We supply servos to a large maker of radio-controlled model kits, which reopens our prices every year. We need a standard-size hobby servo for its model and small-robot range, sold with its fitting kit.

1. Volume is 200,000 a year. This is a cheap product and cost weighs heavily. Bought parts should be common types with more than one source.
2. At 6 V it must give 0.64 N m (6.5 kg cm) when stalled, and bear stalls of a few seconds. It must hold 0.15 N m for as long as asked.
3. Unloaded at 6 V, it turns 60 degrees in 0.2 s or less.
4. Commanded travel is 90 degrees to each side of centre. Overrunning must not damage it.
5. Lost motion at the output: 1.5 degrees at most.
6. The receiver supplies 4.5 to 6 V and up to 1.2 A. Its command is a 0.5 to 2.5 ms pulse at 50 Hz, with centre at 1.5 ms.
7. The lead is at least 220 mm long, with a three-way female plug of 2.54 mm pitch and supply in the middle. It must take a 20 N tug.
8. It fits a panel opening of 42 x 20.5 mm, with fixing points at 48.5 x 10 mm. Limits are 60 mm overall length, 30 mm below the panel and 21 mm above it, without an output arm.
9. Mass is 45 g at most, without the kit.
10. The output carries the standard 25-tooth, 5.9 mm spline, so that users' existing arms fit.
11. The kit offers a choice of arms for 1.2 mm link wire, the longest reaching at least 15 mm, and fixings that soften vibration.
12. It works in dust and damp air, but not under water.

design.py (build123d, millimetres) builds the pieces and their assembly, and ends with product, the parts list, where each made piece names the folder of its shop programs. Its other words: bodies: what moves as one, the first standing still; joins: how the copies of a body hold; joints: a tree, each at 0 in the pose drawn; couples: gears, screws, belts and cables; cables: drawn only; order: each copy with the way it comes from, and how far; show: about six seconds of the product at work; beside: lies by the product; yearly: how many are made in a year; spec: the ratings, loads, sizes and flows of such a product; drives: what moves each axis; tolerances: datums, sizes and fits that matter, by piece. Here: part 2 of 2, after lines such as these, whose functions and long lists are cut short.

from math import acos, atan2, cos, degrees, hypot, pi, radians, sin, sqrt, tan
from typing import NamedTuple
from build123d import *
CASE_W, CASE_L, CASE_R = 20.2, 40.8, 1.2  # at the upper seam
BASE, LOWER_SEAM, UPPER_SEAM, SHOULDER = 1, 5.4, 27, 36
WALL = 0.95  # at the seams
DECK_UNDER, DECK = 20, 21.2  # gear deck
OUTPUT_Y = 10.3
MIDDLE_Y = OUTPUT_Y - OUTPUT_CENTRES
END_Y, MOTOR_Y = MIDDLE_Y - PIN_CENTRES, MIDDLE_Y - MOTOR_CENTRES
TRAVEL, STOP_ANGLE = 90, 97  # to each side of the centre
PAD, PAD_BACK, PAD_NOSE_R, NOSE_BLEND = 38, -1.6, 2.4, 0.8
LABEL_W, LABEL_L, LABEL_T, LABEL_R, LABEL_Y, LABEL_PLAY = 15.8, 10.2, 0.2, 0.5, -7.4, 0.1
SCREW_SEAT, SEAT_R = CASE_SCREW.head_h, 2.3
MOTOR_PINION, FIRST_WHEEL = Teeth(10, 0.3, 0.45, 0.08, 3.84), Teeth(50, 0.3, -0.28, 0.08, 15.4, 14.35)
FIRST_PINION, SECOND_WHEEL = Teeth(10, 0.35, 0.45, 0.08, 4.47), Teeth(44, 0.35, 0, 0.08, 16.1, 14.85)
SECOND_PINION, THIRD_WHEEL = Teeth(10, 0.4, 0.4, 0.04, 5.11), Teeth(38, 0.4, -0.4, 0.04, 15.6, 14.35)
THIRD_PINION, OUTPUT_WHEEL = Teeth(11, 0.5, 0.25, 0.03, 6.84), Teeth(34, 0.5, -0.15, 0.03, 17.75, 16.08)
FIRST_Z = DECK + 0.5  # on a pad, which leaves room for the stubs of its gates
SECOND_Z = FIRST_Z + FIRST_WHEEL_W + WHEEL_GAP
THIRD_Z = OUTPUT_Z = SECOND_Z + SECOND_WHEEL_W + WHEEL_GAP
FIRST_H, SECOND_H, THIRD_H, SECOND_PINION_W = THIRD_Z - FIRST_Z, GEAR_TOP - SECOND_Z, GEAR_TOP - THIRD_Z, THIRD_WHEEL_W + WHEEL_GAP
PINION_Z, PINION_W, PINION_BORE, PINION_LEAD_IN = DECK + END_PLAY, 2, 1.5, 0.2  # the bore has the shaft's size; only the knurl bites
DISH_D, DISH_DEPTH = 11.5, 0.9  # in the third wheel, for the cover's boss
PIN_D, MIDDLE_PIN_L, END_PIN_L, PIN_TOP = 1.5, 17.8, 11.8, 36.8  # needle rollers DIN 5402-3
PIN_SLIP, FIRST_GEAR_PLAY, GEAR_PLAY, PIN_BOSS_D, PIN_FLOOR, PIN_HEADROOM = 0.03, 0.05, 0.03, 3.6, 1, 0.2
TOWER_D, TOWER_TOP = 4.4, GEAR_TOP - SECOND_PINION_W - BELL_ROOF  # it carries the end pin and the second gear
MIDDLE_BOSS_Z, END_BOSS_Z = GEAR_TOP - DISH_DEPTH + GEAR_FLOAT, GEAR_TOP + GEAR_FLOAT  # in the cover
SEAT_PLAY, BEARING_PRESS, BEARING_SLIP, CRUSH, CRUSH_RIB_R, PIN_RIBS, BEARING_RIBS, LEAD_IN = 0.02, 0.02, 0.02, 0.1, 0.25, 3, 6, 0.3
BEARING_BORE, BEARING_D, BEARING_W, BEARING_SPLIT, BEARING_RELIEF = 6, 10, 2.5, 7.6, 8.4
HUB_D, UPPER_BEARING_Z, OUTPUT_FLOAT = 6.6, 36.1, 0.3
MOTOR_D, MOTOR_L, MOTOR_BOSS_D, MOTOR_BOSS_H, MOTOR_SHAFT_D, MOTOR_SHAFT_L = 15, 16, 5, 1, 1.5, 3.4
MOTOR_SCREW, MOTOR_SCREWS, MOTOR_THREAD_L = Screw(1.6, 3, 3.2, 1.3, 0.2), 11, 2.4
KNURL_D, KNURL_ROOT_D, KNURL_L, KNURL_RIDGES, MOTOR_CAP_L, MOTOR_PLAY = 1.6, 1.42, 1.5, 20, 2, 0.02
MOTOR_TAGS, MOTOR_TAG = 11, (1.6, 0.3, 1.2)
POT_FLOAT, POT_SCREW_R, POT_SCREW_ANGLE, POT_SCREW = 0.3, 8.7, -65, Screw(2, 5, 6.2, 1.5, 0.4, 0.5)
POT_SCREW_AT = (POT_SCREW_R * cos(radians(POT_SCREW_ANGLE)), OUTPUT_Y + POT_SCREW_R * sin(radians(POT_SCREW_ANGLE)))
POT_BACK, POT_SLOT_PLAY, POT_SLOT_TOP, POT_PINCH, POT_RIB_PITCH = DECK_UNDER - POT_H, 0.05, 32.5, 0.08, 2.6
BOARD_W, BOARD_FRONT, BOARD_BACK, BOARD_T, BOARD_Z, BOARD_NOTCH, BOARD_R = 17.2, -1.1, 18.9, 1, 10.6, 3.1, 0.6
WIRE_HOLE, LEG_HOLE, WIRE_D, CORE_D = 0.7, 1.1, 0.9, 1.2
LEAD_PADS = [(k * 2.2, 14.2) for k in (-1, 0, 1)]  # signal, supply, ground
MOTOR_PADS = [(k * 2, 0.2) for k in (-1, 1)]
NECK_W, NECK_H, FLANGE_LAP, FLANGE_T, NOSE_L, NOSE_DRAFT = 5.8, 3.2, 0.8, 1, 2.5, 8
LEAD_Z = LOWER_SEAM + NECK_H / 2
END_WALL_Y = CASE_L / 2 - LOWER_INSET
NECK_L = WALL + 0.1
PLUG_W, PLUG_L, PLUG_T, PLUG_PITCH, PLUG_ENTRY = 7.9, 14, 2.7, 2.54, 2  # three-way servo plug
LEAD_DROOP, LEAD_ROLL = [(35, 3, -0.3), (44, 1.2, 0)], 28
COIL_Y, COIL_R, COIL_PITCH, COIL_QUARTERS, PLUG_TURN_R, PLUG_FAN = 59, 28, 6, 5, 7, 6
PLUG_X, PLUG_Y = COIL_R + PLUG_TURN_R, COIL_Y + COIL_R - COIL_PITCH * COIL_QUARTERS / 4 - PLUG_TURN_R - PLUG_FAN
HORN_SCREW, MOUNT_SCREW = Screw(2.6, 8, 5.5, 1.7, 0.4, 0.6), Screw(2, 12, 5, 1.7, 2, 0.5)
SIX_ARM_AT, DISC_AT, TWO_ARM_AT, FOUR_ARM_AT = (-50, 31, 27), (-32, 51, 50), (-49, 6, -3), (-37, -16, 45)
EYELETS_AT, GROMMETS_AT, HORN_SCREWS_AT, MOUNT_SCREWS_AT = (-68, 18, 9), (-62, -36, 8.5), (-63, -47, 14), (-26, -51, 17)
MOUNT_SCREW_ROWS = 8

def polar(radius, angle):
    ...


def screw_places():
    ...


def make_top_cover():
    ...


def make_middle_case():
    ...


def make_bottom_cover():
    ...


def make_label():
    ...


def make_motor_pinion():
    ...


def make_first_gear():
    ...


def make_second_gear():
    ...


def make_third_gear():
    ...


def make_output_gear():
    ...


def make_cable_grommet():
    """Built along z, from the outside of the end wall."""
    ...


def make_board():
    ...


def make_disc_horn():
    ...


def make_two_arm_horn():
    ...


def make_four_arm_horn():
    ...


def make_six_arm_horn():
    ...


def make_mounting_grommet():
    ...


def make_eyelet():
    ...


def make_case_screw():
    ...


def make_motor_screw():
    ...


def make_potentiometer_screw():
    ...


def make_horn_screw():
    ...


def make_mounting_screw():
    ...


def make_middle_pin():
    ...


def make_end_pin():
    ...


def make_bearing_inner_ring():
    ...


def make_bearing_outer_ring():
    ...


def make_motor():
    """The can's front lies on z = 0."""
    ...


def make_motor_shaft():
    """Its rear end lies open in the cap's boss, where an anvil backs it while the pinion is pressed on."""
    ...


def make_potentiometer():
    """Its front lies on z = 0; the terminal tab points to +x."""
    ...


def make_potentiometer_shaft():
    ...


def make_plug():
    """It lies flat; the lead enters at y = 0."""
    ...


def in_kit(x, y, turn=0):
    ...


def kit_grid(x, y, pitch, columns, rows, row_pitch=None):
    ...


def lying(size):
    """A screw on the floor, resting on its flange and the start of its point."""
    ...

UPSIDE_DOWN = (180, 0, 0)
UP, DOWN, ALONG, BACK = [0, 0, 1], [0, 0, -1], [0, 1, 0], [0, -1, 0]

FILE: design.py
def lead_core(k):
    """One core of the lead, from its pad through the grommet, down to the floor and round the coil to the plug."""
    x, floor = k * CORE_D, CORE_D / 2
    across, rise = polar(x, LEAD_ROLL)
    points = [([*LEAD_PADS[k + 1], BOARD_Z], DOWN),
              ([x, END_WALL_Y - NECK_L - FLANGE_T, LEAD_Z], ALONG),
              ([x, END_WALL_Y + FLANGE_T + NOSE_L, LEAD_Z], ALONG),
              *[([across, y, z + rise], [0, 1, slope]) for y, z, slope in LEAD_DROOP]]
    for quarter in range(COIL_QUARTERS + 1):
        angle = 180 - 90 * quarter
        dx, dy = polar(COIL_R - COIL_PITCH * quarter / 4 - x, angle)
        points.append(([COIL_R + dx, COIL_Y + dy, floor], [*polar(1, angle - 90), 0]))
    points += [([PLUG_X - x, PLUG_Y + PLUG_FAN, floor], BACK), ([PLUG_X - k * PLUG_PITCH, PLUG_Y - PLUG_ENTRY, PLUG_T / 2], BACK)]
    return [["case", *point] for point in points]


def motor_wire(side, pad):
    """From the motor's tag, which stands out of the case's mouth, under the partition and up to its pad."""
    z = DECK_UNDER - MOTOR_L - MOTOR_TAG[2] + WIRE_D / 2
    return [["case", [side * MOTOR_TAGS / 2, MOTOR_Y + MOTOR_TAG[1] / 2, z], ALONG],
            ["case", [pad[0] + side, pad[1] - 4, z], [-side * 0.4, 1, 0]],
            ["case", [*pad, z + 4], UP],
            ["case", [*pad, BOARD_Z], UP]]


if __name__ == "__main__":
    inner_ring, outer_ring, case_screw, motor_screw = make_bearing_inner_ring(), make_bearing_outer_ring(), make_case_screw(), make_motor_screw()
    grommet, eyelet, horn_screw, mounting_screw = make_mounting_grommet(), make_eyelet(), make_horn_screw(), make_mounting_screw()
    assembly = Compound(children=[
        Location((0, 0, 0)) * make_middle_case(),  # Middle case-1
        Location((0, 0, 0)) * make_top_cover(),  # Top cover-1
        Location((0, 0, 0)) * make_bottom_cover(),  # Bottom cover-1
        Location((0, LABEL_Y, PAD - LABEL_T)) * make_label(),  # Label-1
        *[Location((p.position.X, p.position.Y, SCREW_SEAT), UPSIDE_DOWN) * case_screw for p in screw_places()],  # Case screw
        Location((0, MOTOR_Y, DECK_UNDER)) * make_motor(),  # Motor-1
        Location((0, MOTOR_Y, DECK_UNDER)) * make_motor_shaft(),  # Motor shaft-1
        Location((0, MOTOR_Y, PINION_Z)) * make_motor_pinion(),  # Motor pinion-1
        *[Location((side * MOTOR_SCREWS / 2, MOTOR_Y, DECK)) * motor_screw for side in (-1, 1)],  # Motor screw, thread lock
        Location((0, MIDDLE_Y, PIN_TOP - MIDDLE_PIN_L)) * make_middle_pin(),  # Middle pin-1
        Location((0, END_Y, PIN_TOP - END_PIN_L)) * make_end_pin(),  # End pin-1
        Location((0, MIDDLE_Y, FIRST_Z)) * make_first_gear(),  # First gear-1
        Location((0, END_Y, SECOND_Z)) * make_second_gear(),  # Second gear-1
        Location((0, MIDDLE_Y, THIRD_Z)) * make_third_gear(),  # Third gear-1
        Location((0, OUTPUT_Y, OUTPUT_Z)) * make_output_gear(),  # Output gear-1
        *[Location((0, OUTPUT_Y, z)) * inner_ring for z in (OUTPUT_Z, UPPER_BEARING_Z)],  # Bearing inner ring
        *[Location((0, OUTPUT_Y, z)) * outer_ring for z in (OUTPUT_Z, UPPER_BEARING_Z)],  # Bearing outer ring
        Location((0, OUTPUT_Y, DECK_UNDER)) * make_potentiometer(),  # Potentiometer-1
        Location((0, OUTPUT_Y, DECK_UNDER)) * make_potentiometer_shaft(),  # Potentiometer shaft-1
        Location((*POT_SCREW_AT, POT_BACK), UPSIDE_DOWN) * make_potentiometer_screw(),  # Potentiometer screw-1
        Location((0, 0, BOARD_Z)) * make_board(),  # Control board-1
        Location((0, END_WALL_Y + 0.05, LEAD_Z), (-90, 0, 0)) * make_cable_grommet(),  # Cable grommet-1
        Location((PLUG_X, PLUG_Y), 180) * make_plug(),  # Plug-1
        in_kit(*SIX_ARM_AT) * make_six_arm_horn(),  # Six-arm horn-1
        in_kit(*DISC_AT) * make_disc_horn(),  # Disc horn-1
        in_kit(*TWO_ARM_AT) * make_two_arm_horn(),  # Two-arm horn-1
        in_kit(*FOUR_ARM_AT) * make_four_arm_horn(),  # Four-arm horn-1
        *[place * eyelet for place in kit_grid(*EYELETS_AT, 1, 4)],  # Eyelet
        *[place * grommet for place in kit_grid(*GROMMETS_AT, 4, 1)],  # Mounting grommet
        *[place * Rot(0, 0, 180) * lying(HORN_SCREW) * horn_screw for place in kit_grid(*HORN_SCREWS_AT, 2, 1)],  # Horn screw
        *[place * lying(MOUNT_SCREW) * mounting_screw for place in kit_grid(*MOUNT_SCREWS_AT, 2, 2, MOUNT_SCREW_ROWS)],  # Mounting screw
    ])

STALL_TORQUE, SEAT_POSITION, HEIGHT_BAND, PLAY_LIMITS = 0.64, 0.12, 0.07, (0.005, 0.07)
SEAM_FACE = [CASE_W / 2 - WALL / 2, 0, UPPER_SEAM]
MOTOR = "brushed DC motor 15 x 16, 6 V, 15300 rpm, stall 3.3 mN m at 1 A, knurled 1.5 mm shaft"
POTENTIOMETER = "rotary potentiometer 13 mm, 5k linear, 220 deg, flatted 4 mm shaft, three board legs"
BEARING = "ball bearing MR106 6 x 10 x 2.5"
CASE_PLASTIC, BLACK, WHITE = "PA6-GF30", "#2b2a31 plastic", "white plastic"
HORNS = ["Six-arm horn-1", "Disc horn-1", "Two-arm horn-1", "Four-arm horn-1"]
copies = lambda name, count: [f"{name}-{k + 1}" for k in range(count)]
KIT = HORNS + copies("Eyelet", 4) + copies("Mounting grommet", 4) + copies("Horn screw", 2) + copies("Mounting screw", 4)
forming = lambda d, length, pitch: [{"male": True, "d": d, "pitch": -pitch, "from": [0, 0, 0], "to": [0, 0, -length]}]
seat = lambda y, z, d: {"at": [0, y, z], "d": d, "position": SEAT_POSITION}
height = lambda y, z: {"at": [PIN_BOSS_D / 2 - 0.5, y, z], "place": HEIGHT_BAND}
bore = lambda z, play: {"at": [0, 0, z], "d": PIN_D + play, "size": [round(limit - play, 3) for limit in PLAY_LIMITS]}
hinge = lambda name, y, z: {"name": name, "type": "hinge", "on": "case", "moves": name, "at": [0, y, z], "axis": UP}

product = {
    "name": "Standard-size hobby servo, 6.5 kg cm",
    "yearly": 200000,
    "pieces": {
        "Top cover": {"folder": "top_cover", "material": CASE_PLASTIC, "finish": BLACK},
        "Middle case": {"folder": "middle_case", "material": CASE_PLASTIC, "finish": BLACK},
        "Bottom cover": {"folder": "bottom_cover", "material": CASE_PLASTIC, "finish": BLACK},
        "Label": {"folder": "label", "material": "PET", "finish": "#45444a plastic"},
        "Motor pinion": {"folder": "motor_pinion", "material": "brass C360", "finish": "brass"},
        "First gear": {"folder": "first_gear", "material": "acetal (POM)", "finish": WHITE},
        "Second gear": {"folder": "second_gear", "material": "PA6-GF30", "finish": WHITE},
        "Third gear": {"folder": "third_gear", "material": "PA6-GF30", "finish": WHITE},
        "Output gear": {"folder": "output_gear", "material": "PA6-GF30", "finish": WHITE},
        "Control board": {"folder": "control_board", "material": "FR4", "finish": "green plastic"},
        "Cable grommet": {"folder": "cable_grommet", "material": "rubber NBR", "finish": "black rubber"},
        "Disc horn": {"folder": "disc_horn", "material": "PA6", "finish": "black plastic"},
        "Two-arm horn": {"folder": "two_arm_horn", "material": "PA6", "finish": "black plastic"},
        "Four-arm horn": {"folder": "four_arm_horn", "material": "PA6", "finish": "black plastic"},
        "Six-arm horn": {"folder": "six_arm_horn", "material": "PA6", "finish": "black plastic"},
        "Mounting grommet": {"folder": "mounting_grommet", "material": "rubber NBR", "finish": "black rubber"},
        "Eyelet": {"folder": "eyelet", "material": "brass C260", "finish": "brass"},
        "Motor": {"bought": MOTOR, "material": "steel", "finish": "zinc steel", "grams": 12,
                  "threads": [{"male": False, "d": MOTOR_SCREW.d, "pitch": 0.35, "from": [x, 0, 0], "to": [x, 0, -MOTOR_THREAD_L]} for x in (-MOTOR_SCREWS / 2, MOTOR_SCREWS / 2)]},
        "Motor shaft": {"bought": MOTOR, "material": "steel", "finish": "steel", "grams": 0.3},
        "Potentiometer": {"bought": POTENTIOMETER, "material": "PBT-GF30", "finish": "dark green plastic", "grams": 1.3},
        "Potentiometer shaft": {"bought": POTENTIOMETER, "material": "brass", "finish": "brass", "grams": 1.3},
        "Bearing inner ring": {"bought": BEARING, "material": "bearing steel 100Cr6", "finish": "steel", "grams": 0.2},
        "Bearing outer ring": {"bought": BEARING, "material": "bearing steel 100Cr6", "finish": "steel", "grams": 0.35},
        "Middle pin": {"bought": "needle roller 1.5 x 17.8, hardened steel, flat ends, DIN 5402-3", "material": "hardened steel, 60 HRC", "finish": "ground steel", "grams": 0.25},
        "End pin": {"bought": "needle roller 1.5 x 11.8, hardened steel, flat ends, DIN 5402-3", "material": "hardened steel, 60 HRC", "finish": "ground steel", "grams": 0.16},
        "Case screw": {"bought": "TAPPING 2x32", "finish": "blackened steel"},
        "Motor screw, thread lock": {"bought": "ISO7045 M1.6x3"},
        "Potentiometer screw": {"bought": "thread-forming flange screw 2 x 5, cross recess", "material": "steel", "finish": "zinc steel", "grams": 0.2, "threads": forming(*POT_SCREW[:2], 0.8)},
        "Horn screw": {"bought": "thread-forming flange screw 2.6 x 8, cross recess", "material": "steel", "finish": "blackened steel", "grams": 0.45, "threads": forming(*HORN_SCREW[:2], 0.9)},
        "Mounting screw": {"bought": "pointed tapping flange screw 2 x 12, cross recess", "material": "steel", "finish": "nickel", "grams": 0.35, "threads": forming(*MOUNT_SCREW[:2], 0.8)},
        "Plug": {"bought": "power and signal plug, 3-way female connector of the JR type, 2.54 mm pitch, 6 V DC 3 A, crimped to the lead", "material": "PA6", "finish": "black plastic", "grams": 0.5},
    },
    "bodies": {
        "case": ["Middle case-1"],
        "output": ["Output gear-1", "Potentiometer shaft-1", "Bearing outer ring-1", "Bearing inner ring-2"],
        "third gear": ["Third gear-1"],
        "second gear": ["Second gear-1"],
        "first gear": ["First gear-1"],
        "rotor": ["Motor shaft-1", "Motor pinion-1"],
    },
    "joins": [
        ["Motor pinion-1", "Motor shaft-1", "press"],
        ["Middle pin-1", "Middle case-1", "press"],
        ["End pin-1", "Middle case-1", "press"],
        ["Middle pin-1", "Top cover-1", "press"],
        ["Bearing outer ring-1", "Output gear-1", "press"],
        ["Bearing outer ring-2", "Top cover-1", "press"],
        ["Control board-1", "Middle case-1", "press"],
        ["Control board-1", "Potentiometer-1", "solder"],
        ["Label-1", "Top cover-1", "glue"],  # self-adhesive
    ],
    "joints": [
        {**hinge("output", OUTPUT_Y, UPPER_BEARING_Z), "range": [-TRAVEL, TRAVEL]},  # as commanded; the lug meets its stops at STOP_ANGLE
        hinge("third gear", MIDDLE_Y, THIRD_Z),
        hinge("second gear", END_Y, SECOND_Z),
        hinge("first gear", MIDDLE_Y, FIRST_Z),
        hinge("rotor", MOTOR_Y, DECK_UNDER),
    ],
    "couples": [
        {"follows": "third gear", "drive": "output", "ratio": -OUTPUT_WHEEL.count / THIRD_PINION.count, "between": ["Third gear-1", "Output gear-1"]},
        {"follows": "second gear", "drive": "third gear", "ratio": -THIRD_WHEEL.count / SECOND_PINION.count, "between": ["Second gear-1", "Third gear-1"]},
        {"follows": "first gear", "drive": "second gear", "ratio": -SECOND_WHEEL.count / FIRST_PINION.count, "between": ["First gear-1", "Second gear-1"]},
        {"follows": "rotor", "drive": "first gear", "ratio": -FIRST_WHEEL.count / MOTOR_PINION.count, "between": ["Motor pinion-1", "First gear-1"]},
    ],
    # At 6 V the motor stalls at 0.66 N m on the spline, just over the rating of 0.64; a third of that may last. Unloaded it takes 0.17 s for 60 degrees.
    # At stall the roots of the last two stages see 52 MPa at most, 85 with their notch, where damp PA6-GF30 breaks at 110; the acetal pinion sees 41, and yields at 65.
    "drives": [{"joint": "output", "by": ["Motor-1", "Motor shaft-1"], "rated": 0.21, "peak": STALL_TORQUE, "speed": 355, "brake": False}],
    # Rails: 4.5 to 6 V, 1 A at stall and at most when reversing, from the receiver by the red and brown cores to J1, the H-bridge Q1 to Q4 (4 A) and the regulator U2;
    # 3.3 V, 10 mA, from U2 to the controller U1 and the potentiometer.
    # Command: 0.5 to 2.5 ms at 50 Hz, by the orange core to U1. Motor: the bridge, by two wires from J2. Potentiometer: an analogue input of U1, by its three legs.
    # U1 ramps each reversal, and cuts the drive to a third (0.7 W in the motor) once the output has stood for 2 s under more than that.
    # There is no brake, fuse or stop button: cutting the supply stops the drive.
    "cables": [
        *[{"d": CORE_D, "finish": finish, "through": lead_core(k)} for k, finish in ((-1, "#f08030 plastic"), (0, "#d8322c plastic"), (1, "#6b3424 plastic"))],
        *[{"d": WIRE_D, "finish": "red plastic", "through": motor_wire(side, pad)} for side, pad in zip((-1, 1), MOTOR_PADS)],
    ],
    "order": [
        {"put": ["Middle case-1"]},
        {"group": "motor", "steps": [{"put": ["Motor-1", "Motor shaft-1"]}, {"put": ["Motor pinion-1"], "from": UP, "travel": 5}]},
        {"put": ["@motor"], "from": DOWN, "travel": 25},
        {"put": copies("Motor screw, thread lock", 2), "from": UP, "travel": 12},
        {"put": ["Middle pin-1", "End pin-1"], "from": UP, "travel": 12},
        {"put": ["First gear-1"], "from": UP, "travel": 18},
        {"put": ["Second gear-1"], "from": UP, "travel": 16},
        # Both bearings are pressed home by their outer rings, so that no force passes through the balls
        {"group": "output", "steps": [{"put": ["Output gear-1"]}, {"put": ["Bearing inner ring-1", "Bearing outer ring-1"], "from": DOWN, "travel": 6}]},
        {"put": ["@output"], "from": UP, "travel": 14},  # lug toward the lead
        {"put": ["Third gear-1"], "from": UP, "travel": 20},
        {"group": "cover", "steps": [{"put": ["Top cover-1"]}, {"put": ["Bearing inner ring-2", "Bearing outer ring-2"], "from": DOWN, "travel": 14}]},
        {"put": ["@cover"], "from": UP, "travel": 20},  # teeth and pins are greased first; the grease is no piece
        # The closed gear case is turned over, and the rest goes into its open mouth
        {"put": ["Potentiometer-1", "Potentiometer shaft-1"], "from": DOWN, "travel": 30},  # at mid travel; the output gear centres it
        {"put": ["Potentiometer screw-1"], "from": DOWN, "travel": 18},
        {"put": ["Control board-1"], "from": DOWN, "travel": 10},  # with its lead and motor wires on; then the three legs and the motor's two tags are soldered from the mouth
        {"put": ["Cable grommet-1"], "from": DOWN, "travel": 8},  # bonded to the lead beforehand
        {"put": ["Bottom cover-1"], "from": DOWN, "travel": 10},
        {"put": copies("Case screw", 4), "from": DOWN, "travel": 36},
        {"put": ["Label-1"], "from": UP, "travel": 8},
        {"put": ["Plug-1"], "from": UP, "travel": 10},  # it comes crimped to the lead, and goes in with the board and the grommet
        *[{"put": [copy], "from": UP, "travel": 10} for copy in reversed(KIT)],
    ],
    "show": [
        {"move": {"output": TRAVEL}, "seconds": 1.2},
        {"move": {"output": -TRAVEL}, "seconds": 2},
        {"move": {"output": TRAVEL / 2}, "seconds": 1.6},
        {"move": {"output": 0}, "seconds": 1.2},
    ],
    "beside": KIT,
    "spec": {"grams": 40, "volts": 6, "watts": 6, "loads": [{"joint": "output", "newton_metres": STALL_TORQUE}]},
    # The seats that set the centre distances of the gears are held to the middle pin, and the faces that set their float to the seam, closer than a moulding's general tolerance;
    # the gears' bores are gauged, so that none binds on its pin.
    "tolerances": {
        "Middle case": {"general": "ISO 2768-mK", "datums": [SEAM_FACE, [(PIN_D + SEAT_PLAY) / 2, MIDDLE_Y, DECK - 1]],
                        "features": [seat(OUTPUT_Y, OUTPUT_Z + 1, BEARING_BORE - BEARING_SLIP), seat(END_Y, PIN_TOP - END_PIN_L + 1, PIN_D + SEAT_PLAY),
                                     seat(MOTOR_Y, DECK_UNDER + MOTOR_BOSS_H / 2, MOTOR_BOSS_D + MOTOR_PLAY), height(MIDDLE_Y, FIRST_Z), height(END_Y, TOWER_TOP)]},
        "Top cover": {"general": "ISO 2768-mK", "datums": [SEAM_FACE, [(PIN_D + SEAT_PLAY) / 2, MIDDLE_Y, PIN_TOP - 0.5]],
                      "features": [seat(OUTPUT_Y, UPPER_BEARING_Z + 1, BEARING_D - BEARING_PRESS), seat(END_Y, PIN_TOP - 0.5, PIN_D + PIN_SLIP),
                                   height(MIDDLE_Y, MIDDLE_BOSS_Z), height(END_Y, END_BOSS_Z)]},
        **{gear: {"general": "ISO 2768-mK", "datums": [height(0, bottom)["at"]], "features": [height(0, top), bore((bottom + top) / 2, play)]}
           for gear, bottom, top, play in (("First gear", 0, FIRST_H, FIRST_GEAR_PLAY), ("Second gear", TOWER_TOP - SECOND_Z, SECOND_H, GEAR_PLAY),
                                           ("Third gear", 0, THIRD_H - DISH_DEPTH, GEAR_PLAY))},
    },
}
